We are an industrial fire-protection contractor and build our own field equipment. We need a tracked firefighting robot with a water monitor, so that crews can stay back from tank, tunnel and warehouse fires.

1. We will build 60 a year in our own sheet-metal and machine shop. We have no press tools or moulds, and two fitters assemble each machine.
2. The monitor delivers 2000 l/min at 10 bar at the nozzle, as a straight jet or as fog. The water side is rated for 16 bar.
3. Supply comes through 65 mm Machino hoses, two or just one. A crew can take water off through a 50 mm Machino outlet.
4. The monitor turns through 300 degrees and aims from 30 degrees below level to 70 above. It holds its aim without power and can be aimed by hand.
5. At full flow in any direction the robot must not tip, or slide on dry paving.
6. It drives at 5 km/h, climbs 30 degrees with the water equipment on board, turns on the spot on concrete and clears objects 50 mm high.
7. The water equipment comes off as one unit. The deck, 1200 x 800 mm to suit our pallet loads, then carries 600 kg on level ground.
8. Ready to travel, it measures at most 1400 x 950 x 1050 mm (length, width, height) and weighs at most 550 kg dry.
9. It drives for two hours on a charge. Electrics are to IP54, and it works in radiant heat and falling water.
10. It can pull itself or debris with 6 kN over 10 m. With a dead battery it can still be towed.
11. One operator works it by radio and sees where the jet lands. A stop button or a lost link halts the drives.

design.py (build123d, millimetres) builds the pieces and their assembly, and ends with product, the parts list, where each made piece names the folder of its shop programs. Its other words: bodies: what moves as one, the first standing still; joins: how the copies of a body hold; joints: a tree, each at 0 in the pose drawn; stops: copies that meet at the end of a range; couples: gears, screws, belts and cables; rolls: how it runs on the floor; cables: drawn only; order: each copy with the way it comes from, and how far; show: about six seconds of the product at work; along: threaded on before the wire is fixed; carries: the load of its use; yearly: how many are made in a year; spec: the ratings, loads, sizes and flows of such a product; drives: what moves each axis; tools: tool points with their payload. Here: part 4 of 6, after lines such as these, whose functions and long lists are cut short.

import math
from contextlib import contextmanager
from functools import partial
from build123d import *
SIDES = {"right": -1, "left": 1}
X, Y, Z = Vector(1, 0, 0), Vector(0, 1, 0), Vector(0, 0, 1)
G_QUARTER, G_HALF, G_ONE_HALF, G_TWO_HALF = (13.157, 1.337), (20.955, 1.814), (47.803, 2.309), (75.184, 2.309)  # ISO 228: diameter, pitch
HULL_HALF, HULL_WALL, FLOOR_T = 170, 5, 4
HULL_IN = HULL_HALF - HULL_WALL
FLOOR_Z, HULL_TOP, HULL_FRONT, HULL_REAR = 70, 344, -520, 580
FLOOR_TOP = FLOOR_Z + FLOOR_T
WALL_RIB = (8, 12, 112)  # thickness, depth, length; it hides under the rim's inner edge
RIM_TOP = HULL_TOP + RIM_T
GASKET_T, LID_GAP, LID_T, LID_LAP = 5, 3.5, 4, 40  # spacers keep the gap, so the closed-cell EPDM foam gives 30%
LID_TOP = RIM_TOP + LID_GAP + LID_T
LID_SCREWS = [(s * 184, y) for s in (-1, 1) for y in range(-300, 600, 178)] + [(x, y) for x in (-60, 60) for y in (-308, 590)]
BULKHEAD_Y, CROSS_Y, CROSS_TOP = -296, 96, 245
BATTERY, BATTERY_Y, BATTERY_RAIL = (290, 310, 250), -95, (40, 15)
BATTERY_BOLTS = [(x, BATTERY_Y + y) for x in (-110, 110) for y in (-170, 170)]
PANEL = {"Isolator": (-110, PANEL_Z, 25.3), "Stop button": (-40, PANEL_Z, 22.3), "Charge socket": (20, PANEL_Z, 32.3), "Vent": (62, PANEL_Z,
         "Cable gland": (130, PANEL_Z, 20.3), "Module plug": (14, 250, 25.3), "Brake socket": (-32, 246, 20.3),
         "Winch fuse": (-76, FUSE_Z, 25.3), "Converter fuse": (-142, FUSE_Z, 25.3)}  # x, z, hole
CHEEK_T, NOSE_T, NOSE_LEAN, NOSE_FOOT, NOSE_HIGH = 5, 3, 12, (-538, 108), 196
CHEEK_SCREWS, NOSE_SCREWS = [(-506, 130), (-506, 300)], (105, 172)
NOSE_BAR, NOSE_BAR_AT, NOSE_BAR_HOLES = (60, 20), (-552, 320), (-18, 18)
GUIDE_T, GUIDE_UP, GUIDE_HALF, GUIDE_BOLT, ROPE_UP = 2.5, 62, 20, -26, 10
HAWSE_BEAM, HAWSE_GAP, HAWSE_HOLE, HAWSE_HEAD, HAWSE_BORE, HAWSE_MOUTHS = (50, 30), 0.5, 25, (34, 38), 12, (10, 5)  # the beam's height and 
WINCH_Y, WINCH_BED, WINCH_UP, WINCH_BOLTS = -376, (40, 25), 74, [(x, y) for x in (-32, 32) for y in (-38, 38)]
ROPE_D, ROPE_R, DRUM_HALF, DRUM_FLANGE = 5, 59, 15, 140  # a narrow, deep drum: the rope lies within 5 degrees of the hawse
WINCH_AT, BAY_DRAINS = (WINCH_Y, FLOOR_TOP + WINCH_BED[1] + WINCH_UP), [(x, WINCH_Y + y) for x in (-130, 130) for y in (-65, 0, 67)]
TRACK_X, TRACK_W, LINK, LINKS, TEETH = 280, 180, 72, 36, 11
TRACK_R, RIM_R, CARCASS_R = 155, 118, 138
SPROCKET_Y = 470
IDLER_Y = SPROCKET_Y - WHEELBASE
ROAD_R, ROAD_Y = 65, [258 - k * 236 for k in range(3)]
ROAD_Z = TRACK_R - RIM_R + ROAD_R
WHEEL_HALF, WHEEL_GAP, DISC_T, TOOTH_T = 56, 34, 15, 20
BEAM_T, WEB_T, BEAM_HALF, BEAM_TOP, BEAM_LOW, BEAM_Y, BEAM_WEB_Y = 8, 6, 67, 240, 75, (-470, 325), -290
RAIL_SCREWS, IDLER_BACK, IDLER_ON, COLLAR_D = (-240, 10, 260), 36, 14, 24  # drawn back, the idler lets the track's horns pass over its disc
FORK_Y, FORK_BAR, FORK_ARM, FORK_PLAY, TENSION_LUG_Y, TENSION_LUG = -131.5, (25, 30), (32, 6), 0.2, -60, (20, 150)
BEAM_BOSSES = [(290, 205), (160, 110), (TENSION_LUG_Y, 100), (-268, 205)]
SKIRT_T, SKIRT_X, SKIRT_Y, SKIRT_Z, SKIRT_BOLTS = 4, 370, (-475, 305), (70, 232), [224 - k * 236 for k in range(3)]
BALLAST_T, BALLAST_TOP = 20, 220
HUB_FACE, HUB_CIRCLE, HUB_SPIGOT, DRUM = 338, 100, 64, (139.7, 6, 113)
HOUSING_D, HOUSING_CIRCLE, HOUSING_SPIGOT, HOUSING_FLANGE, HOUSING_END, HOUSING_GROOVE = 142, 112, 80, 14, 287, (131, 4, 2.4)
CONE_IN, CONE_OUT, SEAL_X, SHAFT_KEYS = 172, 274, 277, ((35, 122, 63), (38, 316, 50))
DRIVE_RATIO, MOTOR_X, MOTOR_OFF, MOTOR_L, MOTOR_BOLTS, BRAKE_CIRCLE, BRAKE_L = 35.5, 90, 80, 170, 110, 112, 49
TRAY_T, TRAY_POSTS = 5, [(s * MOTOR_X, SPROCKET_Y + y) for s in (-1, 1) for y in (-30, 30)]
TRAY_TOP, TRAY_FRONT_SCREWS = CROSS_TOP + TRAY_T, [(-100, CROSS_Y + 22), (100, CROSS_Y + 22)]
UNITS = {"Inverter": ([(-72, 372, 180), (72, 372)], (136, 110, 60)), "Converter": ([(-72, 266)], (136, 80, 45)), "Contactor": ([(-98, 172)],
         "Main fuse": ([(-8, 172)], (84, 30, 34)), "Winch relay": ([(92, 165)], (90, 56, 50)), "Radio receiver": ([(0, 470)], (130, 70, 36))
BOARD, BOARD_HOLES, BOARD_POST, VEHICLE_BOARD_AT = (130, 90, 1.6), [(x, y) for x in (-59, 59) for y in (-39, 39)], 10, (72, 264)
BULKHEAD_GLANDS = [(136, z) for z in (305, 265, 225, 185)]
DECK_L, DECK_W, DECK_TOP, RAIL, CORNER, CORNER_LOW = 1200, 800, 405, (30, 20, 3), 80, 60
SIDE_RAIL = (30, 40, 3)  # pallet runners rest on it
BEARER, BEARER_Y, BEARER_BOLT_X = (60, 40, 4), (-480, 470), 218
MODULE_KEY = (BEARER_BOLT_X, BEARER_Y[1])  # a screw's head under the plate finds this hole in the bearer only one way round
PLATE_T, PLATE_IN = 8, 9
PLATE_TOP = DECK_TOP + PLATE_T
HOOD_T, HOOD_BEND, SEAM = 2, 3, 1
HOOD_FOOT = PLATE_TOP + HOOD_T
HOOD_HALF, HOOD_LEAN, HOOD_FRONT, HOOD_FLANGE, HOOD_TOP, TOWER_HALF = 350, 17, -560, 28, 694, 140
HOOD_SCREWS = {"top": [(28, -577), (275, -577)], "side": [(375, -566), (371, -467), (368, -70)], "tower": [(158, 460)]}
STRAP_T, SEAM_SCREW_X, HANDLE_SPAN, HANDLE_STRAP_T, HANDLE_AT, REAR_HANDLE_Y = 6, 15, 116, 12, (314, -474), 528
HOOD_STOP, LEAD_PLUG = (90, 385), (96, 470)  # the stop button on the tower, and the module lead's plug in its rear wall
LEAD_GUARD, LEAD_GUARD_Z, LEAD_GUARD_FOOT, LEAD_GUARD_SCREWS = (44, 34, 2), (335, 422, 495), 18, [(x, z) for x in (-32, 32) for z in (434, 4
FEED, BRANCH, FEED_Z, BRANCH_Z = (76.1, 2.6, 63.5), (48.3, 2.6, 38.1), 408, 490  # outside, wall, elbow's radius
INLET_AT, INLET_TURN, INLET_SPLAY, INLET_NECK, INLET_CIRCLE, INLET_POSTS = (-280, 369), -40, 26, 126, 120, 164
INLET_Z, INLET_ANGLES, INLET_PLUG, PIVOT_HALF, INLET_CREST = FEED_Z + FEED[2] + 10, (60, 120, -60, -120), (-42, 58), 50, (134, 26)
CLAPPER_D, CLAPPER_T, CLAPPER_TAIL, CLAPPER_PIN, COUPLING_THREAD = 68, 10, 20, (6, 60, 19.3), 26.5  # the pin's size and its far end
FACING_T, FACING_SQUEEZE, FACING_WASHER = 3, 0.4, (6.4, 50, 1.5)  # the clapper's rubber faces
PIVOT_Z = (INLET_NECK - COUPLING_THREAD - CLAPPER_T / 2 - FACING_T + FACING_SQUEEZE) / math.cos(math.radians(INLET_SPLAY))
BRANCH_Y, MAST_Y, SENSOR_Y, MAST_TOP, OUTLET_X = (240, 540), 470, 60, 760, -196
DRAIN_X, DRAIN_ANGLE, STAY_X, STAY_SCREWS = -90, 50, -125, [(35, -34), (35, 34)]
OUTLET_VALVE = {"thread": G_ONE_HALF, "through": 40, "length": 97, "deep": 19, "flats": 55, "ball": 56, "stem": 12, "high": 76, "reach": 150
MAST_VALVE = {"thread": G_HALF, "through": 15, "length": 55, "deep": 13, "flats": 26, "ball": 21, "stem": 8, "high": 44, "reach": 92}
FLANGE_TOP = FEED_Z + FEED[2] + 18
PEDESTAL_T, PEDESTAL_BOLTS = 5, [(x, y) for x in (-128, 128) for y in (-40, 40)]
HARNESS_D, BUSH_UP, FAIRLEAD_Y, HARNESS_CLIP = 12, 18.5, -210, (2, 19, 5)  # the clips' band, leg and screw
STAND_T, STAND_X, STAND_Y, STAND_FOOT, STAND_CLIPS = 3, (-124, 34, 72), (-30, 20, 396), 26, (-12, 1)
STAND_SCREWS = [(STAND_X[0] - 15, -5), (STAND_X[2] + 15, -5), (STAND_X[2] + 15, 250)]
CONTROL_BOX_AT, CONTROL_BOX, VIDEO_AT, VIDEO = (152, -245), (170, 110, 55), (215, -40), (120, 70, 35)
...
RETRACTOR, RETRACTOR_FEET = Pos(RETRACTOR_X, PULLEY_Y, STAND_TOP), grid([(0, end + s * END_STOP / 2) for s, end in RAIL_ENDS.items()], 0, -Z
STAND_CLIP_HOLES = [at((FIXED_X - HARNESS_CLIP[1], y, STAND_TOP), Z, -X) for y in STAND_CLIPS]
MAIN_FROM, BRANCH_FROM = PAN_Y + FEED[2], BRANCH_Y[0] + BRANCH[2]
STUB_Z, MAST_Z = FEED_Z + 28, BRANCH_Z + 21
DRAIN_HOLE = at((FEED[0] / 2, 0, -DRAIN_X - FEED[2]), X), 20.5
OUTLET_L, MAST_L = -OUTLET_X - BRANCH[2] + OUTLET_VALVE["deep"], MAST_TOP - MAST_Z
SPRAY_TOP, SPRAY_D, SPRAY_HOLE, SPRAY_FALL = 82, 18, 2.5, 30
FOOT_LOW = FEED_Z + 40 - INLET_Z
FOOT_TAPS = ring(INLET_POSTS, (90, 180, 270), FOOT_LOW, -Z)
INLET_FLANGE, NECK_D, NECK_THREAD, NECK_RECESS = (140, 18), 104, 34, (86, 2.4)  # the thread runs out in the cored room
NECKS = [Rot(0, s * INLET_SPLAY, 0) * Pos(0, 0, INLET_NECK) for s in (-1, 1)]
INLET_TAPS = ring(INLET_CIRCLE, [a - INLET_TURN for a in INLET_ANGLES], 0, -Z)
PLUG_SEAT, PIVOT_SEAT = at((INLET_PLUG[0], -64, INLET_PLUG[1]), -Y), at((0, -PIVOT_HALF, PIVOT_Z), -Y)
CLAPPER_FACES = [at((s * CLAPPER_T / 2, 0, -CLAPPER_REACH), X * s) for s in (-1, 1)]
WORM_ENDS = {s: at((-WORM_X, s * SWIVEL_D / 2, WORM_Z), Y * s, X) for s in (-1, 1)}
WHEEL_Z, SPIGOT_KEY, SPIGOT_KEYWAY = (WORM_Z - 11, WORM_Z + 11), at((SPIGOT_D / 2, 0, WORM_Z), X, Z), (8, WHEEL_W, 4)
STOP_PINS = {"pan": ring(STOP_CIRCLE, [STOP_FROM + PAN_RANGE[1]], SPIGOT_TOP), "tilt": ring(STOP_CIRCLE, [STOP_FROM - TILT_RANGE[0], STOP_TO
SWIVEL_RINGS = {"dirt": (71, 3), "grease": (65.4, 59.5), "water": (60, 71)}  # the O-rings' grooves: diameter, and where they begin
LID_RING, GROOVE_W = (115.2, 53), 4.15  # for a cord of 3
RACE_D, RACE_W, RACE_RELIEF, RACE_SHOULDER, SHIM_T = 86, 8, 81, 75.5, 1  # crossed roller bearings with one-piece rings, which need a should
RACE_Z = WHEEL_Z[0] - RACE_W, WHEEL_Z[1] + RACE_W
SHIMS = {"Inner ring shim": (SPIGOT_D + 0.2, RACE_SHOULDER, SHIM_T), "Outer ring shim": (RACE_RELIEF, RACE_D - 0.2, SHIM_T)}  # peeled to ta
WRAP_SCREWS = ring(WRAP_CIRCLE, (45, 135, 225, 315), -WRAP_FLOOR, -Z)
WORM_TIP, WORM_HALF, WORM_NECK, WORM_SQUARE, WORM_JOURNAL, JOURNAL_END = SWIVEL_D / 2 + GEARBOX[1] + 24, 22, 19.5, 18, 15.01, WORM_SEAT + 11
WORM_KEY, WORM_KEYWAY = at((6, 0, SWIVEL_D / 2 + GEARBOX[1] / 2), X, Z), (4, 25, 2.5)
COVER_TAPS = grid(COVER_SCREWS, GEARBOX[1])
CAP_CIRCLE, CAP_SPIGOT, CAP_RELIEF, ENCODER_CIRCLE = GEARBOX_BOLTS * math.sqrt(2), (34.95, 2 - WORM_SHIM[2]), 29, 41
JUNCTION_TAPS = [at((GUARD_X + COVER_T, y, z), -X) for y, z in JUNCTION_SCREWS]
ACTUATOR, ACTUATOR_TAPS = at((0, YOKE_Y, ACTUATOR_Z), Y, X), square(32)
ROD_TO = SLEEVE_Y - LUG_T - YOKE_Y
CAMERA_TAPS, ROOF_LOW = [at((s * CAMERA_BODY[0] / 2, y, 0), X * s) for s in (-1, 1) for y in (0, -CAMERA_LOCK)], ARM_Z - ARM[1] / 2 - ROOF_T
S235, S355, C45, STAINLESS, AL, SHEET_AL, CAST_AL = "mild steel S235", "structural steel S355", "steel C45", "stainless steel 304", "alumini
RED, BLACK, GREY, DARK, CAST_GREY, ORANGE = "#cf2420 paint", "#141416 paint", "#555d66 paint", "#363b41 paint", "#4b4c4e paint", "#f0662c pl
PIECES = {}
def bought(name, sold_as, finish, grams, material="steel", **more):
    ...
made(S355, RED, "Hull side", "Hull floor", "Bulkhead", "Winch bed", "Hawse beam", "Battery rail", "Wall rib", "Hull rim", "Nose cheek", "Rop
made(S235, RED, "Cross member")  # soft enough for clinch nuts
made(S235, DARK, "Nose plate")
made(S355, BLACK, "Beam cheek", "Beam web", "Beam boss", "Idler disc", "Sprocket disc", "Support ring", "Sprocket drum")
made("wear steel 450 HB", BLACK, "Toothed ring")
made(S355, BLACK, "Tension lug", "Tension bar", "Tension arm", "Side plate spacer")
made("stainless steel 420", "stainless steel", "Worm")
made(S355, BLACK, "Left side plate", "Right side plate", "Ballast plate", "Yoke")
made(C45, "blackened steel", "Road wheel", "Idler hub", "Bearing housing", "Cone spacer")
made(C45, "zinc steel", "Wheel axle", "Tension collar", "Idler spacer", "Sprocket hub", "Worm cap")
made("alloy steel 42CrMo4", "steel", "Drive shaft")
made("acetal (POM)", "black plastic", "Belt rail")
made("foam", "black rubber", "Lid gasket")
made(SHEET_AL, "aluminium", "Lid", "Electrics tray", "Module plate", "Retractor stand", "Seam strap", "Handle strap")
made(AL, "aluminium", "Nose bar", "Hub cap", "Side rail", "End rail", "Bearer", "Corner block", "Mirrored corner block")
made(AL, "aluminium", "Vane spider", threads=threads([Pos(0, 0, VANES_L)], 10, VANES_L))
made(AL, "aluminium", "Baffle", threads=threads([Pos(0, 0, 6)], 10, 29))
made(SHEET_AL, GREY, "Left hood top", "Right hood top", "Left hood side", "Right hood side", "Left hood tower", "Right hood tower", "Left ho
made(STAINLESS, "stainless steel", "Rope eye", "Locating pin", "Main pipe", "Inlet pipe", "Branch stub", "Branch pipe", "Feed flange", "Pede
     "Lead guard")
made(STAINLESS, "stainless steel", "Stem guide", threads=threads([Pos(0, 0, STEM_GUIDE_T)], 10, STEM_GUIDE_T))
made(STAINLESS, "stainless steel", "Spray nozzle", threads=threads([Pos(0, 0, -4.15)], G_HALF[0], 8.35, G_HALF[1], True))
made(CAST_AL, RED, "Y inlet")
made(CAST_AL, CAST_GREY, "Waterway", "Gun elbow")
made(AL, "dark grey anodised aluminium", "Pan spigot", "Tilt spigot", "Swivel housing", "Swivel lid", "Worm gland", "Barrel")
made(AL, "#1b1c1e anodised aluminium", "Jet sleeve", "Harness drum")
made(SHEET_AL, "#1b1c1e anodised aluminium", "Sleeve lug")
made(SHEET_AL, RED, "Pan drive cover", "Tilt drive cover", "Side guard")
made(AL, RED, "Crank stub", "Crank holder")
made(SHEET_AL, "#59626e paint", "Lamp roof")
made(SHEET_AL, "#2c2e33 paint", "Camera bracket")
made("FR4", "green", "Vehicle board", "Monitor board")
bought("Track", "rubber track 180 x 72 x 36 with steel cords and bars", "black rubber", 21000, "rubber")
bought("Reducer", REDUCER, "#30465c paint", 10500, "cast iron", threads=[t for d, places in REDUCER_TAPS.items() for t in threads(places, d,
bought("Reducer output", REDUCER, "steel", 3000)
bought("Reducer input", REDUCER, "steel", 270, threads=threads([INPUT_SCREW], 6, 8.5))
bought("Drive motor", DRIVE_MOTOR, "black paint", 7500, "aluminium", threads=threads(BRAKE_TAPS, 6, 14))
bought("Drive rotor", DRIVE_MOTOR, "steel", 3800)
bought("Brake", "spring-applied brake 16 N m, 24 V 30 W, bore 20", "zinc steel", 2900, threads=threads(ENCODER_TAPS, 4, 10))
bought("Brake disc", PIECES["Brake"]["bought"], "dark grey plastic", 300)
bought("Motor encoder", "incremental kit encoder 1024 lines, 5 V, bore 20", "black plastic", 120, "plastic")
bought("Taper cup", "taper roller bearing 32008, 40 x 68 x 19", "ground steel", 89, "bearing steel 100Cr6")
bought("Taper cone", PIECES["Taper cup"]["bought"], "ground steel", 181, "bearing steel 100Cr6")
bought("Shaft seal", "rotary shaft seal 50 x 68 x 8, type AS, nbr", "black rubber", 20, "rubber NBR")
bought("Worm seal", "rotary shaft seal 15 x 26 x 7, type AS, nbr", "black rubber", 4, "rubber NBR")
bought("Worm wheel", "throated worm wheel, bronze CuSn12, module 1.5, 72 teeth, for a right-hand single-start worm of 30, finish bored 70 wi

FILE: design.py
BEARINGS = {"Wheel bearing": ("BEARING 6204", (20, 47, 14)), "Worm bearing": ("BEARING 6202", (15, 35, 11)),
            "Swivel bearing": ("slim crossed roller bearing CRBS 708, one-piece inner and outer rings, 70 x 86 x 8, static 12 kN radial and 28 kN axial", (SPIGOT_D, RACE_D, RACE_W))}
for name, (sold_as, _) in BEARINGS.items():
    for half, grams in ((" inner ring", 45), (" outer ring", 55)):
        PIECES[name + half] = {"bought": sold_as} | ({} if sold_as.startswith("BEARING") else {"finish": "ground steel", "material": "bearing steel 100Cr6", "grams": grams})
bought("Bore circlip", "bore circlip DIN 472 47 x 1.75, groove 49.5 x 1.85", "blackened steel", 7, "spring steel", flexible=True)
bought("Spigot circlip", "shaft circlip without lugs 70 x 2.5, for the DIN 471 groove 67 x 2.65, stainless", "stainless steel", 20, "spring steel", flexible=True)
for name, (inside, outside, t) in SHIMS.items():
    bought(name, f"laminated shim ring {inside:g} x {outside:g} x {t}, stainless, peels in layers of 0.05", "stainless steel", 5, STAINLESS)
KEYS = {"Reducer key": (10, 8, SHAFT_KEYS[0][2]), "Hub key": (10, 8, SHAFT_KEYS[1][2]), "Wheel key": (8, 7, WHEEL_W), "Worm key": (4, 4, 25)}
for name, (w, high, length) in KEYS.items():
    bought(name, f"parallel key DIN6885 A {w} x {high} x {length}, steel C45", "steel", round(w * high * length * 0.0075))
bought("Winch", "winch with motor 48 V 0.8 kW, 11 kN, planetary 216:1, load brake, free-spool solenoid 24 V 12 W, 12 m of 5 mm synthetic rope", "black paint", 9000, threads=threads(WINCH_FEET, 10, 18))
bought("Winch drum", PIECES["Winch"]["bought"], "grey paint", 2500)
bought("Hook", "forged eye hook, alloy steel, zinc plated, 11 kN", "zinc steel", 190)
bought("Hawse circlip", "shaft circlip DIN 471 25 x 1.2, groove 23.9 x 1.3, stainless", "stainless steel", 2, "spring steel", flexible=True)
bought("Battery", "LiFePO4 battery 51.2 V 84 Ah, 200 A, with management board, cell protection, thermistors, fused charge port and CAN", "#28384a paint", 46000)
bought("Inverter", "brushless inverter 48 V, 60 A, 140 A peak, CAN, safe torque off", "aluminium", 1300, "aluminium")
bought("Converter", "DC-DC converter 48 V to 24 V 500 W, fused", "aluminium", 900, "aluminium")
bought("Contactor", "contactor 48 V 250 A, coil 24 V 0.4 A, with precharge", "black plastic", 550, "plastic")
bought("Main fuse", "fuse 200 A 80 V in its holder", "black plastic", 120, "plastic")
bought("Winch relay", "reversing relay 48 V 60 A, coils 24 V, with overload cut-out at the winch's rated pull", "black plastic", 450, "plastic")
bought("Radio receiver", "safety radio receiver 24 V, CAN, two stop relays", "yellow plastic", 400, "plastic")
bought("Video sender", "video encoder and sender 24 V 12 W", "aluminium", 350, "aluminium")
PANEL_THREADS = {"Stop button": 22, "Isolator": 25, "Charge socket": 32, "Vent": 12, "Aerial": 10, "Module plug": 25, "Brake socket": 20, "Cable gland": 20, "Harness bush": 25, "Dome aerial": 12, "Latch": 16,
                 "Winch fuse": 25, "Converter fuse": 25}
for name, sold_as, finish, grams in [
        ("Stop button", "sealed emergency stop button, IP67, two NC contacts", "yellow plastic", 45), ("Isolator", "battery isolator 48 V 250 A", "red plastic", 180),
        ("Charge socket", "charge socket 58 V 30 A with cap", "black plastic", 90), ("Vent", "pressure balance vent M12", "black plastic", 5), ("Aerial", "stub aerial 433 MHz", "black plastic", 30),
        ("Cable gland", "sealed cable gland M20x1.5, cable 6 to 11", "black plastic", 12),
        ("Brake socket", "sealed socket 24 V 5 A with cap and change-over contacts", "black plastic", 40), ("Harness bush", "cable bush M25x1.5, polyamide, bore 19 with rounded mouths", "black plastic", 6),
        ("Winch fuse", "fuse 40 A 80 V in a sealed panel holder with screw cap", "black plastic", 70), ("Converter fuse", "fuse 20 A 80 V in a sealed panel holder with screw cap", "black plastic", 70),
        ("Dome aerial", "dome aerial for the video link", "black plastic", 90)]:
    bought(name, sold_as, finish, grams, "plastic", threads=threads([Location()], PANEL_THREADS[name], 8 if name == "Harness bush" else 12, 1.5, True))
bought("Module plug", "sealed keyed angled socket and plug, metal shell, 24 V 25 A, CAN and both stop loops, 12 poles, with a bridging cap", "nickel", 150, "zinc",
       threads=threads([Location()], PANEL_THREADS["Module plug"], 12, 1.5, True))
bought("Stop button head", PIECES["Stop button"]["bought"], "red plastic", 18, "plastic")
bought("Index plunger", "short spring plunger with knob, M16x1.5, pin 8, with rest position", "stainless steel", 35, threads=threads([Location()], 16, 17, 1.5, True))
bought("Plunger knob", PIECES["Index plunger"]["bought"], ORANGE, 30, "plastic")
bought("Corner lamp", "LED marker lamp 24 V 1 W, M8 stud", "#e6cf7a plastic", 15, "plastic", threads=threads([Location()], 8, 10, male=True))
bought("Control box", "die-cast box 170 x 110 x 55, IP67, with four glands M20, two with inserts for thin leads", "grey paint", 520, "aluminium", threads=threads(BOX_LID_TAPS, 4, 10) + threads(BOX_POSTS, 3, 8))
bought("Control box lid", "lid with gasket for die-cast box 170 x 110", "grey paint", 200, "aluminium")
bought("Handle", "bridge handle, polyamide, holes 116, for M8", ORANGE, 70, "PA6-GF30")
bought("Hinge", "cranked stop hinge 44 x 41, black, stops at 100 degrees", "black plastic", 18, "zinc")
bought("Hinge leaf", PIECES["Hinge"]["bought"], "black plastic", 22, "zinc", threads=threads(lifted([DOOR_STUD], -HOOD_T), 4, 5))
bought("Latch", "quarter-turn latch M16x1.5 with star knob, detents at both ends", "black plastic", 20, "zinc", threads=threads([Location()], 16, 12, 1.5, True))
bought("Latch knob", PIECES["Latch"]["bought"], "black plastic", 30, "zinc", threads=threads([TONGUE_SEAT * Pos(0, 0, TONGUE_T - 0.3)], 4, 9))
bought("Latch tongue", "cranked tongue 28 for a quarter-turn latch, square 7.6", "zinc steel", 13)
bought("Retractor", "linear cable retractor with rail, spring drum and pulley 192, 40 N, travel 300, for cable 12", "aluminium", 540, "aluminium", threads=threads(RETRACTOR_FEET, 5, 10))
bought("Harness pulley", PIECES["Retractor"]["bought"], "black plastic", 330, "plastic")
bought("Harness guide", "fairlead, polyamide, bore 14 with rounded mouths, two M4", "black plastic", 6, "plastic")
bought("Harness clip", "P-clip 12 mm, rubber-lined stainless, M5", "stainless steel", 12, "stainless steel")
bought("Aerial clip", "P-clip 4 mm, stainless, M4", "stainless steel", 2, "stainless steel")
bought("Camera clip", "P-clip 16 mm, stainless, M4", "stainless steel", 4, "stainless steel")
bought("Camera plug", "sealed cable coupling, 4 poles and video, IP67", "#c8323c plastic", 35, "plastic")
bought("Hole plug", "barbed push-in plug for a hole of 21, EPDM", "#b02a26 plastic", 3, "rubber EPDM")
bought("Guide ring", "guide ring of PTFE tape 6 x 1.5, for a bore of 76", "brown plastic", 6, "PTFE", flexible=True)
bought("Clapper seal", f"flat valve washer {CLAPPER_D} x 6 x {FACING_T}, NBR 70 Shore A", "black rubber", 14, "rubber NBR")
bought("Clapper washer", "fender washer 6.4 x 50 x 1.5, stainless", "stainless steel", 23, STAINLESS)
PIECES["Clapper pin"] = {"bought": "ISO2338 6x60", "finish": "stainless steel"}
PIECES["Clinch nut"], PIECES["Stem"] = {"bought": "CLINCH M6"}, {"bought": f"ROD M10x{STEM_L}", "finish": "stainless steel"}
bought("Feed elbow", "butt-weld elbow DN65 76.1 x 2.6, short radius, 304", "stainless steel", 480, STAINLESS)
bought("Branch elbow", "butt-weld elbow DN40 48.3 x 2.6, short radius, 304", "stainless steel", 180, STAINLESS)
bought("Outlet nipple", "welding nipple G1 1/2, 304", "stainless steel", 700, STAINLESS, threads=threads([Pos(0, 0, OUTLET_L)], G_ONE_HALF[0], 22, G_ONE_HALF[1], True))
bought("Mast nipple", "welding nipple G1/2, 304", "stainless steel", 300, STAINLESS, threads=threads([Pos(0, 0, MAST_L)], G_HALF[0], 16, G_HALF[1], True))
bought("Drain valve", "automatic drain valve G1/4, shuts above 0.5 bar", "brass", 20, "brass", threads=threads([Location()], G_QUARTER[0], 12, G_QUARTER[1], True))
bought("Weld socket", "welding socket G1/4, 304", "stainless steel", 30, STAINLESS, threads=threads([Pos(0, 0, 20)], G_QUARTER[0], 20, G_QUARTER[1]))
bought("Pressure sensor", "pressure sensor 0 to 25 bar, G1/4, 4 to 20 mA", "stainless steel", 70, STAINLESS, threads=threads([Location()], G_QUARTER[0], 12, G_QUARTER[1], True))
for name, sold_as, size, finish, lever, grams in [("Outlet", "ball valve G1 1/2, female, lever, DN 40, 25 bar", OUTLET_VALVE, "nickel", "#2c4a26 plastic", (930, 320)),
                                                  ("Mast", "ball valve G1/2, female, lever, DN 15, 30 bar", MAST_VALVE, "nickel", "#e2d53a plastic", (170, 50))]:
    bought(name + " valve", sold_as, finish, grams[0], "brass", threads=threads(valve_ends(size["length"]), size["thread"][0], size["deep"], size["thread"][1]))
    bought(name + " valve lever", sold_as, lever, grams[1])
bought("Outlet coupling", "hose coupling Machino 50, male, G1 1/2", "#a8844e brass", 1200, "brass", threads=threads([Location()], G_ONE_HALF[0], 18, G_ONE_HALF[1], True))
bought("Hose coupling", "swivel hose coupling Machino 65, female, male thread G2 1/2", "#968660 brass", 1700, "brass", threads=threads([Location()], G_TWO_HALF[0], COUPLING_THREAD, G_TWO_HALF[1], True))
bought("Drain plug", "screw plug DIN 908 M10x1, brass", "brass", 8, "brass", threads=threads([Location()], 10, 9, 1, True))
bought("Guard ring", "EPDM fender profile 35 x 16, cut to length and laid in a ring", "black rubber", 340, "rubber")
bought("Gear motor", "brushless bevel gear motor 24 V 90 W with built-in drive, CAN and torque-off input, 32:1, 120 rpm, 4 N m, 5.5 N m peak, IP67, can be turned back, keyed hollow shaft 12", "black paint", 1150, "aluminium", threads=threads(COVER_TAPS, 4, 9))
bought("Gear motor output", PIECES["Gear motor"]["bought"], "steel", 180)
bought("Worm shim", "shim ring DIN 988 25 x 35 x 0.3", "steel", 1)
bought("Worm encoder", "absolute multiturn kit encoder 24 V, CAN, IP67, bore 8, two screws on 41", "stainless steel", 60, "aluminium")
bought("Junction box", "junction box 76 x 50 x 48, IP67, with nine keyed sockets", RED, 260, "aluminium", threads=threads(JUNCTION_TAPS, 4, 8))
bought("Hand crank", "reversible ratchet crank with a push-button extension that pulls off, 8 mm square sockets", "stainless steel", 330, "stainless steel")
bought("Crank extension", PIECES["Hand crank"]["bought"], "stainless steel", 100, "stainless steel")
bought("Crank screw", "eye screw M6 x 66, stainless", "stainless steel", 22, STAINLESS, threads=threads([Pos(0, 0, 25)], 6, 25, male=True))
bought("Actuator", "screw actuator 24 V 20 W, 750 N, 5 mm/s, stroke 25, self-locking, end switches and potentiometer", "black paint", 380, "aluminium", threads=threads(ACTUATOR_TAPS, 4, 12))
bought("Actuator rod", PIECES["Actuator"]["bought"], "stainless steel", 110, threads=threads([Pos(0, 0, ROD_TO + 16)], 8, 16, male=True))
bought("Lamp", "LED work lamp 24 V 10 W 900 lm, IP68", "black paint", 420, "aluminium", threads=threads([at((0, 0, 0), -Z)], 8, 12))
bought("Camera", "colour and thermal camera 24 V 5 W, IP68", "#2c2e33 paint", 220, "aluminium", threads=threads(CAMERA_TAPS, 4, 8))


# ---------------------------------------------------------------- Fitting, in the order of the work

# Screws in tapped holes go in with thread locker, pipe threads with sealant; bearings and worms are packed with grease.
PLACES, BODIES, JOINS, ORDER = {}, {"carrier": []}, [], []
BENCHES = [ORDER]
STANDARD = {"Cap screw": "ISO4762", "Button screw": "ISO7380", "Countersunk screw": "ISO10642", "Hexagon bolt": "ISO4017", "Set screw": "ISO4026"}


def enter(piece, place, body):
    PLACES.setdefault(piece, []).append(place)
    BODIES.setdefault(body, []).append(name := f"{piece}-{len(PLACES[piece])}")
    return name


def step(names, way, travel, **how):
    BENCHES[-1].append({"put": names, **({} if {"path", "in_place"} & set(how) else {"from": [round(v, 6) for v in way], "travel": travel}), **how})


def put(piece, places, way=Z, travel=60, on="carrier", **how):
    """Fits a copy at each place; way is where it comes from, in the piece's own axes."""
    steps = {}
    for place in places if isinstance(places, list) else [places]:
        steps.setdefault(tuple(round(v, 6) for v in heading(place, way)), []).append(enter(piece, place, on))
    for direction, names in steps.items():
        step(names, direction, travel, **how)
    return [name for names in steps.values() for name in names]


def put_unit(place, way, travel, *parts):
    """The parts of one bought unit, each with its body, go in together."""
    names = [enter(piece, place, body) for piece, body in parts]
    step(names, heading(place, way), travel)
    return names


@contextmanager
def aside(name, way=Z, travel=400, **how):
    """What is built on a bench of its own, and then fitted as one."""
    BENCHES.append([])
    yield
    steps = BENCHES.pop()
    BENCHES[-1].append({"group": name, "steps": steps})
    step(["@" + name], way, travel, **how)


def join(how, first, *others):
    JOINS.extend([first, other, how] for other in others)


def screws(kind, d, length, places, lift=0, on="carrier", clear=3, **how):
    PIECES[name := f"{kind} M{d}x{length}"] = {"bought": f"{STANDARD[kind]} M{d}x{length}", "finish": "stainless steel"}
    return put(name, lifted(places, lift), Z, length + clear, on, **how)


def nuts(d, places, on="carrier", travel=20, jam=False, **how):
    """With a nylon ring, unless it jams another thread."""
    PIECES[name := f"{'Nut' if jam else 'Lock nut'} M{d}"] = {"bought": f"{'ISO4032' if jam else 'ISO10511'} M{d}", "finish": "stainless steel"}
    return put(name, places, Z, travel, on, **how)


def sealed_screws(kind, d, length, places, **how):
    """Through the hull's wall."""
    inside, outside, t = BONDED_SEAL[d]
    bought(name := f"Bonded seal M{d}", f"bonded seal M{d}, {inside} x {outside} x {t}, nitrile", "zinc steel", 1)
    put(name, places, Z, 20)
    screws(kind, d, length, places, t, **how)


def washers(d, places, on="carrier"):
    PIECES[name := f"Washer M{d}"] = {"bought": f"ISO7089 M{d}", "finish": "stainless steel"}
    return put(name, places, Z, 20, on)


def spacers(d, length, places, on="carrier", way=Z, travel=30):
    bought(name := f"Spacer M{d}x{length:g}", f"spacer sleeve for M{d}, {2 * d} x {length:g}, stainless", "stainless steel", max(1, round(d * d * length * 0.017)), "stainless steel")
    return put(name, places, way, travel, on)


def o_ring(inside, place, on="carrier", way=Z, travel=90, cord=3):
    PIECES[name := f"Seal ring {inside}x{cord}"] = {"bought": f"ORING {inside}x{cord}", "finish": "black rubber", "material": "rubber NBR"}
    return put(name, place, way, travel, on)


def through_panel(piece, places, t, on="carrier", moving=None, **nut_way):
    d = PANEL_THREADS[piece]
    bought(nut := f"Panel nut M{d}", f"hex lock nut M{d}x1.5", "nickel", round(d / 5), "brass", threads=threads([Pos(0, 0, 4)], d, 4, 1.5))
    if moving:
        put_unit(*places, Z, 60, (piece, on), moving)
    else:
        put(piece, places, Z, 60, on)
    put(nut, behind(places, t), Z, 55, on, **nut_way)


def bearing(name, place, inner_on, outer_on, travel=60):
    return put_unit(place, Z, travel, (name + " inner ring", inner_on), (name + " outer ring", outer_on))


def bolt_down(piece, place, size):
    put(piece, place)
    screws("Cap screw", 5, 10, within(place, grid(feet(size), 4)))


def fit_hull():
    floor, = put("Hull floor", Location())
    walls = put("Hull side", upright(-HULL_HALF), -Z) + put("Hull side", upright(HULL_IN))
    join("weld", floor, *walls)
    join("weld", floor, *put("Battery rail", [Pos(0, y, FLOOR_TOP) for y in sorted({y for _, y in BATTERY_BOLTS})], travel=300))
    with aside("cross member", Z, 300):
        member, = put("Cross member", Location())
        join("press", member, *put("Clinch nut", grid(TRAY_FRONT_SCREWS, CROSS_TOP - FLOOR_T, -Z)))
    beds = put("Winch bed", [Pos(0, WINCH_Y + y, FLOOR_TOP) for y in sorted({y for _, y in WINCH_BOLTS})], travel=300)
    for piece in [member, *beds, *put("Bulkhead", at((0, BULKHEAD_Y, 0), -Y, X), Y, 300)]:
        join("weld", piece, floor, *walls)
    join("weld", *put("Hawse beam", HAWSE * Pos(0, 0, HAWSE_BEAM[1] - HAWSE_BACK)), *walls)
    ribs = put("Wall rib", [Pos(s * (HULL_IN - WALL_RIB[1] / 2), y, HULL_TOP) for s in (-1, 1) for y in BEARER_Y], travel=300)
    JOINS.extend([rib, wall, "weld"] for rib, wall in zip(ribs, [walls[0]] * 2 + [walls[1]] * 2))
    join("weld", *put("Hull rim", Pos(0, 0, HULL_TOP)), floor, "Bulkhead-1", *walls, *ribs)
    through_panel("Cable gland", [at((x, BULKHEAD_Y - FLOOR_T, z), -Y) for x, z in BULKHEAD_GLANDS], FLOOR_T)


def fit_nose():
    winch = Pos(0, *WINCH_AT)
    step([enter("Winch", winch, "carrier"), enter("Winch drum", winch * at((0, 0, 0), X), "winch drum")], Z, 0, path=[[0, -25, 0], [0, 0, 300]])
    screws("Hexagon bolt", 10, 45, within(winch, WINCH_FEET), WINCH_BED[1] + FLOOR_T)
    for s in SIDES.values():
        put("Nose cheek", upright(s * (HULL_HALF + CHEEK_T / 2) - CHEEK_T / 2), Z * s)
        screws("Button screw", 8, 20, holes := [outward(s, HULL_HALF + CHEEK_T, y, z) for y, z in CHEEK_SCREWS])
        nuts(8, behind(holes, CHEEK_T + HULL_WALL))
    with aside("nose", -Y, 100):
        plate, = put("Nose plate", NOSE)
        join("press", plate, *put("Clinch nut", behind(within(NOSE, NOSE_FLANGE_HOLES), NOSE_T)))
        put("Rope guide", GUIDE)
        screws("Button screw", 6, 16, holes := [GUIDE * Pos(0, GUIDE_BOLT)], GUIDE_T)
        nuts(6, behind(holes, NOSE_T))
    screws("Button screw", 6, 12, within(NOSE, NOSE_FLANGE_HOLES), CHEEK_T)
    join("snap", *put("Rope eye", HAWSE), *put("Hawse circlip", HAWSE * at((0, 0, -HAWSE_BACK - 0.35), -Z), Z, 12))
    put("Nose bar", Pos(0, *NOSE_BAR_AT), -Y, 90)
    screws("Button screw", 6, 16, within(Pos(0, *NOSE_BAR_AT), NOSE_BAR_TAPS), CHEEK_T)
    put("Hook", Pos(0, ROPE_DROP.Y, ROPE_DROP.Z - HOOK_DROP), -Y, 60, "hook")


BELL = HAWSE * Pos(0, -HAWSE_BORE / 2 - HAWSE_MOUTHS[0], HAWSE_HEAD[1] - HAWSE_MOUTHS[0])  # the rope bends round this point
ROPE_DROP, HOOK_DROP = BELL.position - Y * (HAWSE_MOUTHS[0] + ROPE_D / 2), 8


def fit_drive(side, s):
    axle, turning, rotor = outward(s, 0, SPROCKET_Y, TRACK_R), side + " sprocket", side + " rotor"
    case = axle * Pos(0, 0, HULL_IN)
    motor = case * MOTOR_SEAT
    with aside(side + " geared motor", path=[[-s * 16, 0, 0], [0, 0, 320]]):
        step([enter("Reducer", case, "carrier"), enter("Reducer output", case, turning), enter("Reducer input", motor, rotor)], Z, 60)
        put_unit(motor, Z, 60, ("Drive motor", "carrier"), ("Drive rotor", rotor))
        screws("Set screw", 6, 8, [motor * INPUT_SCREW], -0.5, rotor, clear=70)
        screws("Cap screw", 8, 25, within(case, REDUCER_TAPS[8]), 14)
        put_unit(motor * Pos(0, 0, MOTOR_L), Z, 80, ("Brake", "carrier"), ("Brake disc", rotor))
        screws("Cap screw", 6, 60, within(motor, BRAKE_TAPS), BRAKE_L)
        put("Motor encoder", motor * Pos(0, 0, MOTOR_L + BRAKE_L))
        screws("Cap screw", 4, 12, within(motor * Pos(0, 0, MOTOR_L), ENCODER_TAPS), 4)
    with aside(side + " axle", X * s, 120):
        housing, = put("Bearing housing", axle)
        inner, outer = axle * at((0, 0, CONE_IN + TAPER_W), -Z), axle * Pos(0, 0, CONE_OUT - TAPER_W)
        inner_cup, inner_cone = put_unit(inner, Z, 50, ("Taper cup", "carrier"), ("Taper cone", turning))
        shaft, = put("Drive shaft", axle, -Z, 220, turning)
        put("Cone spacer", axle * Pos(0, 0, CONE_IN + TAPER_W), Z, 180, turning)
        outer_cup, outer_cone = put_unit(outer, Z, 110, ("Taper cup", "carrier"), ("Taper cone", turning))
        join("press", housing, inner_cup, outer_cup, *put("Shaft seal", axle * Pos(0, 0, SEAL_X), Z, 90))
        join("press", shaft, inner_cone, outer_cone)
        o_ring(128, axle * Pos(0, 0, HULL_HALF + HOUSING_GROOVE[2] / 2), way=-Z, travel=100)
        for key, seat in zip(("Reducer key", "Hub key"), KEY_SEATS):
            put(key, axle * seat * Pos(0, 0, -5), on=turning)
    sealed_screws("Cap screw", 10, 35, within(case, REDUCER_TAPS[10], HULL_WALL + HOUSING_FLANGE))
    put("Sprocket hub", axle, Z, 100, turning)
    put("Hub cap", axle * Pos(0, 0, HUB_FACE + DISC_T), on=turning)
    screws("Countersunk screw", 12, 35, [axle * Pos(0, 0, HUB_FACE + DISC_T + 11)], on=turning)
    with aside(turning, X * s, 180):
        drum, = put("Sprocket drum", axle * Pos(0, 0, HUB_FACE - DRUM[2]), on=turning)
        for piece, x, way in (("Toothed ring", TRACK_X, -Z), ("Support ring", TRACK_X - WHEEL_GAP - DISC_T, -Z), ("Sprocket disc", HUB_FACE, Z)):
            join("weld", drum, *put(piece, axle * Pos(0, 0, x), way, 90, turning))
    bolts = within(axle, ring(HUB_CIRCLE, 4, HUB_FACE + DISC_T))
    washers(12, bolts, turning)
    screws("Hexagon bolt", 12, 35, bolts, WASHER[12][2], turning)


def fit_wheel(hub, place, body):
    wheel, = put(hub, place, on=body)
    put("Wheel axle", place, travel=130)
    for end in (place, place * Rot(180, 0, 0)):
        join("press", wheel, bearing("Wheel bearing", end * Pos(0, 0, WHEEL_GAP), "carrier", body, 40)[1])
        join("snap", wheel, *put("Bore circlip", end * Pos(0, 0, WHEEL_GAP + 14), Z, 20, body))


def fit_track(side, s):
    beam_in, beam_out = TRACK_X - BEAM_HALF, TRACK_X + BEAM_HALF
    cheeks = lambda y, z: [outward(s, beam_out, y, z), at((s * beam_in, y, z), X * -s, Y)]
    lug, bar = (Pos(s * TRACK_X, y, TRACK_R) for y in (TENSION_LUG_Y, FORK_Y))
    with aside(side + " running gear", X * s, 250):
        walls = [put("Beam cheek", upright(s * x - BEAM_T / 2))[0] for x in (beam_out - BEAM_T / 2, beam_in + BEAM_T / 2)]
        join("weld", web := put("Beam web", Pos(s * TRACK_X, 0, BEAM_TOP))[0], *walls)
        join("weld", *put("Tension lug", lug, -Z, 170), web, *walls)
        join("weld", walls[1], *put("Beam boss", [at((s * beam_in, y, z), X * -s) for y, z in BEAM_BOSSES]))
        join("weld", walls[0], *put("Side plate spacer", [outward(s, beam_out, y, ROAD_Z) for y in SKIRT_BOLTS]))
        put("Belt rail", Pos(s * TRACK_X, 0, BEAM_TOP))
        washers(6, seats := grid([(s * TRACK_X, y) for y in RAIL_SCREWS], BEAM_TOP + RAIL_SEAT))
        screws("Cap screw", 6, 25, seats, WASHER[6][2])
        put("Tension bar", bar, X * s, 150)
        front, rear = (lug * at((0, e * TENSION_LUG[0] / 2, 0), Y * e) for e in (-1, 1))
        nuts(12, [front], jam=True, path=[[0, -1, 0], [0, 0, -100]])
        screws("Hexagon bolt", 12, 120, [bar * at((0, -FORK_BAR[0] / 2, 0), -Y)])
        nuts(12, [rear], travel=30, jam=True)
        for k, y in enumerate(ROAD_Y):
            with aside(body := f"{side} road wheel {k + 1}", -Z, 120):
                fit_wheel("Road wheel", outward(s, TRACK_X, y, ROAD_Z), body)
            screws("Hexagon bolt", 12, 30, cheeks(y, ROAD_Z))
        with aside(body := side + " idler", -Y, 200):
            fit_wheel("Idler hub", idler := outward(s, TRACK_X, IDLER_Y, TRACK_R), body)
            put("Idler disc", [idler * Pos(0, 0, WHEEL_GAP), idler * Rot(0, 0, 45) * at((0, 0, -WHEEL_GAP), -Z)], on=body)
            screws("Button screw", 8, 30, within(idler, IDLER_TAPS), DISC_T, body)
            put("Idler spacer", within(idler, [Location(), Rot(180, 0, 0)], IDLER_SPACER_AT), Z, 20)
        put("Tension collar", lifted(cheeks(IDLER_Y, TRACK_R), -BEAM_T))
        put("Tension arm", lifted(cheeks(IDLER_Y + FORK_L / 2, TRACK_R), FORK_PLAY))
        screws("Hexagon bolt", 12, 35, cheeks(IDLER_Y, TRACK_R), FORK_PLAY + FORK_ARM[1])
        screws("Hexagon bolt", 12, 30, within(bar, FORK_TAPS), FORK_ARM[1])
    sealed_screws("Hexagon bolt", 12, 30, [at((s * HULL_IN, y, z), X * -s) for y, z in BEAM_BOSSES], clear=40)


def fit_side_plate(side, s):
    """After the track is tensioned, by the nuts behind it."""
    put(side.capitalize() + " side plate", Pos(s * SKIRT_X, 0, 0), X * s)
    put("Ballast plate", upright(s * (SKIRT_X + BALLAST_T / 2) - BALLAST_T / 2), Z * s)
    washers(12, holes := [outward(s, SKIRT_X + BALLAST_T, y, ROAD_Z) for y in SKIRT_BOLTS])
    screws("Hexagon bolt", 12, 45, holes, WASHER[12][2])


def fit_electrics():
    for piece, (x, z, _) in PANEL.items():
        through_panel(piece, [across(HULL_REAR, x, z)], FLOOR_T, moving=("Stop button head", "stop button") if piece == "Stop button" else None,
                      path=[(0, -55, 0), (math.copysign(20, -x), 0, 0), (0, 0, 130)])
    put("Battery", Pos(0, BATTERY_Y, FLOOR_TOP + BATTERY_RAIL[1]), travel=300)
    screws("Cap screw", 8, 20, grid(BATTERY_BOLTS, FLOOR_TOP + BATTERY_RAIL[1] + 6))
    spacers(6, CROSS_TOP - TRACK_R - 75, grid(TRAY_POSTS, TRACK_R + 75), travel=140)
    with aside("electrics", Z, 140):
        put("Electrics tray", Pos(0, 0, CROSS_TOP))
        for piece, (_, size) in UNITS.items():
            for place in unit_places(piece, TRAY_TOP):
                bolt_down(piece, place, size)
        posts = within(Pos(*VEHICLE_BOARD_AT), grid(BOARD_HOLES, TRAY_TOP))
        spacers(3, BOARD_POST, posts)
        put("Vehicle board", Pos(*VEHICLE_BOARD_AT, TRAY_TOP + BOARD_POST))
        screws("Cap screw", 3, 16, posts, BOARD_POST + BOARD[2])
    screws("Cap screw", 6, 30, grid(TRAY_POSTS, TRAY_TOP))
    screws("Cap screw", 6, 16, grid(TRAY_FRONT_SCREWS, TRAY_TOP))
    put("Lid gasket", Pos(0, 0, RIM_TOP))
    spacers(6, LID_GAP, grid(LID_SCREWS, RIM_TOP))
    put("Lid", Pos(0, 0, RIM_TOP + LID_GAP), Z, 80)
    screws("Button screw", 6, 16, grid(LID_SCREWS, LID_TOP))


def corner(s, e):
    return Pos(s * DECK_W / 2, e * DECK_L / 2, DECK_TOP) * Rot(0, 0, 0 if e > 0 else 180)


def fit_deck():
    low, z = DECK_TOP - BEARER[1], DECK_TOP - RAIL[1] / 2
    spacers(10, low - RIM_TOP, grid(BEARER_BOLTS, RIM_TOP))
    with aside("deck", Z, 100):
        sides = put("Side rail", [Pos(s * (DECK_W - SIDE_RAIL[0]) / 2, 0, DECK_TOP - SIDE_RAIL[1] / 2) * Rot(0, 0, 90) for s in (-1, 1)])
        for y in BEARER_Y:
            bearer, = put("Bearer", Pos(0, y, DECK_TOP - BEARER[1] / 2))
            join("weld", bearer, *sides)
        for e in (-1, 1):
            blocks = [put("Corner block" if s == e else "Mirrored corner block", corner(s, e))[0] for s in (-1, 1)]
            JOINS.extend([block_, rail, "weld"] for block_, rail in zip(blocks, sides))
            join("weld", *put("End rail", Pos(0, e * (DECK_L - RAIL[0]) / 2, z)), *blocks)
    screws("Cap screw", 10, 40, grid(BEARER_BOLTS, low + BEARER[2]))
    nuts(10, grid(BEARER_BOLTS, HULL_TOP, -Z))
    put("Corner lamp", [at((s * (DECK_W / 2 + LAMP_HOLE.position.X), e * DECK_L / 2, z), Y * e) for s in (-1, 1) for e in (-1, 1)])

def fit_pipework():
    """TIG welded."""
    inlet, rise = Pos(*INLET_AT, INLET_Z), Z * FEED[2]
    main, = put("Main pipe", at((0, MAIN_FROM, FEED_Z), Y, Z))
    riser, = put("Feed elbow", at((0, PAN_Y, FEED_Z), Z, Y), -X)
    turn, = put("Feed elbow", at((0, INLET_AT[1], FEED_Z), -X, -Y), -X)
    cross, = put("Inlet pipe", lying := at((-FEED[2], INLET_AT[1], FEED_Z), -X, -Z.rotate(Axis.X, -DRAIN_ANGLE)))
    intake, = put("Feed elbow", at((*INLET_AT, FEED_Z), Z, X), -X)
    flange, = put("Feed flange", Pos(0, PAN_Y, FLANGE_TOP))
    foot, = put("Inlet foot", inlet)
    pedestal, = put("Pedestal", Pos(0, PAN_Y, PLATE_TOP), -Y, 200)
    stub, = put("Branch stub", Pos(0, BRANCH_Y[0], STUB_Z))
    first, = put("Branch elbow", at((0, BRANCH_Y[0], BRANCH_Z), -Z, Y), -Z)
    branch, = put("Branch pipe", at((0, BRANCH_FROM, BRANCH_Z), Y, Z))
    second, = put("Branch elbow", at((0, BRANCH_Y[1], BRANCH_Z), -X, -Y), -X)
    outlet, = put("Outlet nipple", at((-BRANCH[2], BRANCH_Y[1], BRANCH_Z), -X))
    for row in ((pedestal, flange, riser, main, turn, cross, intake, foot), (main, stub, first, branch, second, outlet)):
        JOINS.extend([a, b, "weld"] for a, b in zip(row, row[1:]))
    join("weld", branch, *put("Mast nipple", Pos(0, MAST_Y, MAST_Z)))
    join("weld", outlet, *put("Outlet stay", Pos(STAY_X, BRANCH_Y[1], PLATE_TOP), -Z))
    for owner, socket, fitting in ((main, Pos(0, SENSOR_Y, FEED_Z + 35), "Pressure sensor"), (cross, lying * DRAIN_HOLE[0] * Pos(0, 0, -3), "Drain valve")):
        join("weld", owner, *put("Weld socket", socket))
        put(fitting, socket * Pos(0, 0, 20))
    o_ring(75, inlet * Pos(0, 0, -1.2))
    with aside("inlet", Z, 60):
        put("Y inlet", y := inlet * Rot(0, 0, INLET_TURN))
        with aside("clapper", -Z, 115):
            clapper, = put("Clapper", pivot := y * Pos(0, 0, PIVOT_Z), on="clapper")
            put("Clapper seal", faces := within(pivot, CLAPPER_FACES), Z, 20, "clapper")
            put("Clapper washer", lifted(faces, FACING_T), Z, 20, "clapper")
            head, tip = lifted(faces, FACING_T + FACING_WASHER[2])
            screws("Button screw", 6, 30, [head], on="clapper")
            nuts(6, [tip], "clapper")
        join("press", clapper, *put("Clapper pin", y * PIVOT_SEAT * Pos(0, 0, -PIVOT_HALF - CLAPPER_PIN[2]), Z, 75, "clapper"))
        o_ring(80, within(y, NECKS, -NECK_RECESS[1] / 2))
        put("Hose coupling", within(y, NECKS))
        put("Drain plug", [y * PLUG_SEAT, y * PIVOT_SEAT])
    screws("Cap screw", 8, 20, within(y, INLET_TAPS), 10)
    spacers(6, INLET_Z + FOOT_LOW - PLATE_TOP, within(inlet, FOOT_TAPS))
    put("Guard ring", Pos(*INLET_AT, PLATE_TOP), -Z, 100)


def fit_handle(place):
    put("Handle strap", place * Pos(0, 0, -HOOD_T), -Z, 20)
    put("Handle", place)
    screws("Cap screw", 8, 25, within(place, HANDLE_HOLES), 12)


def fit_door():
    hinges, latch = within(CHEEK, HINGE_PLACES), CHEEK * LATCH_PLACE
    with aside("door", heading(CHEEK, Z), 60):
        put("Door", CHEEK, on="door")
        for place in hinges:
            put_unit(place, Z, 30, ("Hinge", "carrier"), ("Hinge leaf", "door"))
        screws("Button screw", 4, 6, [p * DOOR_STUD for p in hinges], on="door")
        through_panel("Latch", [latch], HOOD_T, "door", ("Latch knob", "latch"))
    leaves = [p * Pos(HINGE_HOLE, 0) for p in hinges]
    screws("Button screw", 4, 14, leaves, 5)
    nuts(4, behind(leaves, HOOD_T))
    put("Latch tongue", latch, -Z, 20, "latch")
    washers(4, seat := [latch * TONGUE_SEAT * Pos(0, 0, TONGUE_T)], "latch")
    screws("Button screw", 4, 8, seat, WASHER[4][2], "latch")


def fit_hood_half(side, s):
    hand = side.capitalize()
    top, = put(hand + " hood top", Location())
    wall, = put(hand + " hood side", Location(), X * s)
    tower, = put(hand + " hood tower", Location(), X * s + Y)
    well, = put(hand + " hood well", Location(), X * -s, 300)
    join("weld", top, wall, tower, well)  # TIG, ground flush
    join("weld", wall, tower)
    fit_handle(HANDLES[s])


def fit_hood():
    straps = SEAM_STRAPS["top"] + SEAM_STRAPS["well"]
    with aside("hood", Z, 420):
        with aside("right hood", Z):
            fit_hood_half("right", -1)
            put("Seam strap", lifted(straps, -HOOD_T), -Z)
            screws("Button screw", 5, 8, [p * Pos(-SEAM_SCREW_X, 0) for p in straps])
            fit_door()
        with aside("left hood", Z):
            fit_hood_half("left", 1)
            through_panel("Harness bush", [BUSH], HOOD_T)
            put("Harness guide", FAIRLEAD, Z, 30)
            screws("Button screw", 4, 14, holes := within(FAIRLEAD, FAIRLEAD_HOLES), FAIRLEAD_BASE)
            nuts(4, behind(holes, HOOD_T))
            through_panel("Module plug", [LEAD_SOCKET], HOOD_T)
            put("Lead guard", LEAD_GUARD_AT, Y)
            screws("Button screw", 5, 14, holes := within(LEAD_GUARD_AT, LEAD_GUARD_HOLES), LEAD_GUARD[2])
            nuts(5, behind(holes, HOOD_T))
            through_panel("Stop button", [Pos(*HOOD_STOP, HOOD_TOP)], HOOD_T, moving=("Stop button head", "hood stop button"))
        screws("Button screw", 5, 8, [p * Pos(SEAM_SCREW_X, 0) for p in straps])
        fit_handle(HANDLES[0])
    washers(6, holes := grid([(s * x, y) for spots in HOOD_SCREWS.values() for x, y in spots for s in (-1, 1)], HOOD_FOOT))
    screws("Button screw", 6, 10, holes, WASHER[6][2])


def fit_harness_clips(holes, length, on="carrier"):
    """Two in a row, so that neither can swing on its screw."""
    band, leg, screw = HARNESS_CLIP
    spacers(screw, CLIP_GAP, holes, on)
    put("Harness clip", [p * Pos(-leg, 0, CLIP_GAP) for p in holes], on=on)
    screws("Button screw", screw, length, holes, CLIP_GAP + band, on)


def fit_module():
    put("Module plate", Pos(0, 0, DECK_TOP))
    put("Locating pin", grid(LOCK_PINS, DECK_TOP), -Z)
    screws("Countersunk screw", 8, 20, grid(LOCK_PINS, PLATE_TOP))
    screws("Cap screw", 8, 8, grid([MODULE_KEY], DECK_TOP, -Z))
    with aside("pipework", Z, 120):
        fit_pipework()
    bolts = within(Pos(0, PAN_Y), grid(PEDESTAL_BOLTS, PLATE_TOP + PEDESTAL_T))
    screws("Hexagon bolt", 10, 30, bolts)
    nuts(10, behind(bolts, PEDESTAL_T + PLATE_T))
    screws("Cap screw", 6, 12, within(Pos(STAY_X, BRANCH_Y[1], PLATE_TOP), grid(STAY_SCREWS, PEDESTAL_T)))
    screws("Countersunk screw", 6, 50, behind(FOOT_POSTS, -DECK_TOP))
    put("Control box", box := Pos(*CONTROL_BOX_AT, PLATE_TOP))
    screws("Cap screw", 5, 10, within(box, grid(BOX_FEET, 4)))
    put("Monitor board", box * Pos(0, 0, BOX_POSTS[0].position.Z))
    screws("Cap screw", 3, 8, within(box, BOX_POSTS), BOARD[2])
    put("Control box lid", box)
    screws("Cap screw", 4, 12, within(box, BOX_LID_TAPS), 4)
    bolt_down("Video sender", Pos(*VIDEO_AT, PLATE_TOP), VIDEO)
    with aside("retractor", Z, 140):
        put("Retractor stand", Location())
        put_unit(RETRACTOR, Z, 80, ("Retractor", "carrier"), ("Harness pulley", "harness pulley"))
        screws("Cap screw", 5, 10, within(RETRACTOR, RETRACTOR_FEET), STAND_T)
        fit_harness_clips(STAND_CLIP_HOLES, 35)
        nuts(5, behind(STAND_CLIP_HOLES, STAND_T))
    screws("Cap screw", 5, 10, grid(STAND_SCREWS, PLATE_TOP + STAND_T))
    fit_hood()
    outlet = at((OUTLET_X - OUTLET_VALVE["length"] / 2, BRANCH_Y[1], BRANCH_Z), Y, X)
    mast = at((0, MAST_Y, MAST_TOP - MAST_VALVE["deep"] + MAST_VALVE["length"] / 2), Y, Z)
    for name, place, size, out, fitting in (("Outlet", outlet, OUTLET_VALVE, 0, "Outlet coupling"), ("Mast", mast, MAST_VALVE, 1, "Spray nozzle")):
        end = place * valve_ends(size["length"])[out]
        step([enter(name + " valve", place, "carrier"), enter(name + " valve lever", place * Rot(0, 0, -90), name.lower() + " valve")], heading(end, Z), 60)  # both stand shut
        put(fitting, end)
    put("Spray deflector", top := PLACES["Spray nozzle"][0] * Pos(0, 0, SPRAY_TOP))
    screws("Button screw", 5, 10, [top], 3)


TURRET = Pos(0, PAN_Y, 0) * Rot(0, 0, PAN_POSE)
PAN_COVER_GAP, TILT_COVER_GAP = (reach - COVER_T - SWIVEL_D / 2 - GEARBOX[1] for reach in (-PAN_COVER_Y, TILT_COVER_Z - TILT_Z))
STOP_SCREWS = {}
GUN = TURRET * Pos(0, TILT_Y, TILT_Z) * Rot(TILT_POSE, 0, 0)


def fit_swivel(axis, place, turned, wheel_on, end, motor):
    """All that goes round a spigot, which stands turned by so many degrees in its housing."""
    spigot_at, worm_on = place * Rot(0, 0, turned), axis + " worm"
    in_groove = lambda ring_: Pos(0, 0, ring_[1] + GROOVE_W / 2)
    STOP_SCREWS[axis] = screws("Cap screw", 8, 10, within(spigot_at, STOP_PINS[axis]), on=wheel_on)
    o_ring(71, spigot_at * in_groove(SWIVEL_RINGS["dirt"]), wheel_on)
    with aside(axis + " housing", heading(place, Z), 110):
        put("Swivel housing", place, on="turret")
        if axis == "pan":
            put("Harness drum", place, -Z, 30, "turret")
            screws("Countersunk screw", 4, 10, within(place, WRAP_SCREWS), on="turret")
    bearing("Swivel bearing", place * Pos(0, 0, RACE_Z[0]), wheel_on, "turret", 70)
    put("Wheel key", spigot_at * SPIGOT_KEY * Pos(0, 0, -4), on=wheel_on, path=[tuple(heading(spigot_at, X) * 6), tuple(heading(place, Z) * 60)])
    put("Worm wheel", spigot_at * Pos(0, 0, WORM_Z), Z, 70, wheel_on)
    bearing("Swivel bearing", place * Pos(0, 0, WHEEL_Z[1]), wheel_on, "turret", 40)
    put("Inner ring shim", spigot_at * Pos(0, 0, RACE_Z[1]), Z, 30, wheel_on)
    put("Outer ring shim", place * Pos(0, 0, RACE_Z[1]), Z, 30, "turret")
    join("snap", axis.capitalize() + " spigot-1", *put("Spigot circlip", spigot_at * Pos(0, 0, RACE_Z[1] + SHIM_T), Z, 30, wheel_on))
    o_ring(65, spigot_at * in_groove(SWIVEL_RINGS["grease"]), wheel_on)
    o_ring(60, spigot_at * in_groove(SWIVEL_RINGS["water"]), wheel_on)
    worm = place * WORM_ENDS[end] * Pos(0, 0, -SWIVEL_D / 2) * Rot(0, 0, end * turned * WORM_TEETH)
    shaft, = put("Worm", worm, Z, 170, worm_on, lead=WORM_LEAD, at=tuple(worm.position))
    for seat in WORM_ENDS.values():
        join("press", shaft, bearing("Worm bearing", place * seat * Pos(0, 0, WORM_SEAT - SWIVEL_D / 2), worm_on, "turret", 110)[0])
        gland = place * seat * Pos(0, 0, JOURNAL_END - GLAND_L - SWIVEL_D / 2)
        with aside(f"{axis} gland {len(PLACES.get('Worm gland', []))}", heading(gland, Z), 100):
            join("press", *put("Worm gland", gland, on="turret"), *put("Worm seal", gland * Pos(0, 0, 2.5), on="turret"))
            o_ring(31, gland * Pos(0, 0, 4.8), "turret", travel=20, cord=2)
    put("Worm key", worm * WORM_KEY * Pos(0, 0, -2.5), Z, 10, worm_on)
    step([enter("Gear motor", motor, "turret"), enter("Gear motor output", worm * Pos(0, 0, SWIVEL_D / 2), worm_on)], heading(motor, Z), 90)
    screws("Cap screw", 5, 50, within(motor, square(GEARBOX_BOLTS, GEARBOX[1] - 13)), on="turret")
    cap = place * WORM_ENDS[-end] * Rot(0, 0, 135)
    put("Worm shim", cap * Pos(0, 0, -2), Z, 24, "turret")
    put("Worm cap", cap, Z, 24, "turret")
    screws("Cap screw", 5, 12, within(cap, ring(CAP_CIRCLE, 2, CAP_T)), on="turret")
    put("Worm encoder", cap * Pos(0, 0, CAP_T), Z, 20, "turret")
    screws("Cap screw", 3, 6, within(cap, ring(ENCODER_CIRCLE, 2, CAP_T + 2.5)), on="turret", clear=24)
    with aside(axis + " lid", heading(place, Z), 45):
        put("Swivel lid", place, on="turret")
        o_ring(115, place * in_groove(LID_RING), "turret", -Z, 20)
    o_ring(70, place * Pos(0, 0, LID_H - 1.2), "turret")


def fit_cover(piece, motor, gap, length):
    seats = within(motor, COVER_TAPS)
    if gap > length:
        bought("Standoff", f"hexagon standoff M4 x {gap:g}, male and female, stainless", "stainless steel", 16, threads=threads([Location()], 4, 8, male=True) + threads([Pos(0, 0, gap)], 4, 10))
        put("Standoff", seats, on="turret")
    else:
        spacers(4, gap, seats, "turret")
    with aside(piece.lower(), heading(motor, Z), 120):
        cover, = put(piece, TURRET, on="turret")
        stub, = put("Crank stub", foot := motor * Pos(0, 0, GEARBOX[1] + gap + COVER_T), on="turret")
        join("weld", cover, stub)
        join("press", stub, *put("Hole plug", foot * Pos(0, 0, CRANK_STUB[2]), on="turret"))
    screws("Button screw", 4, length, seats, gap + COVER_T, "turret")
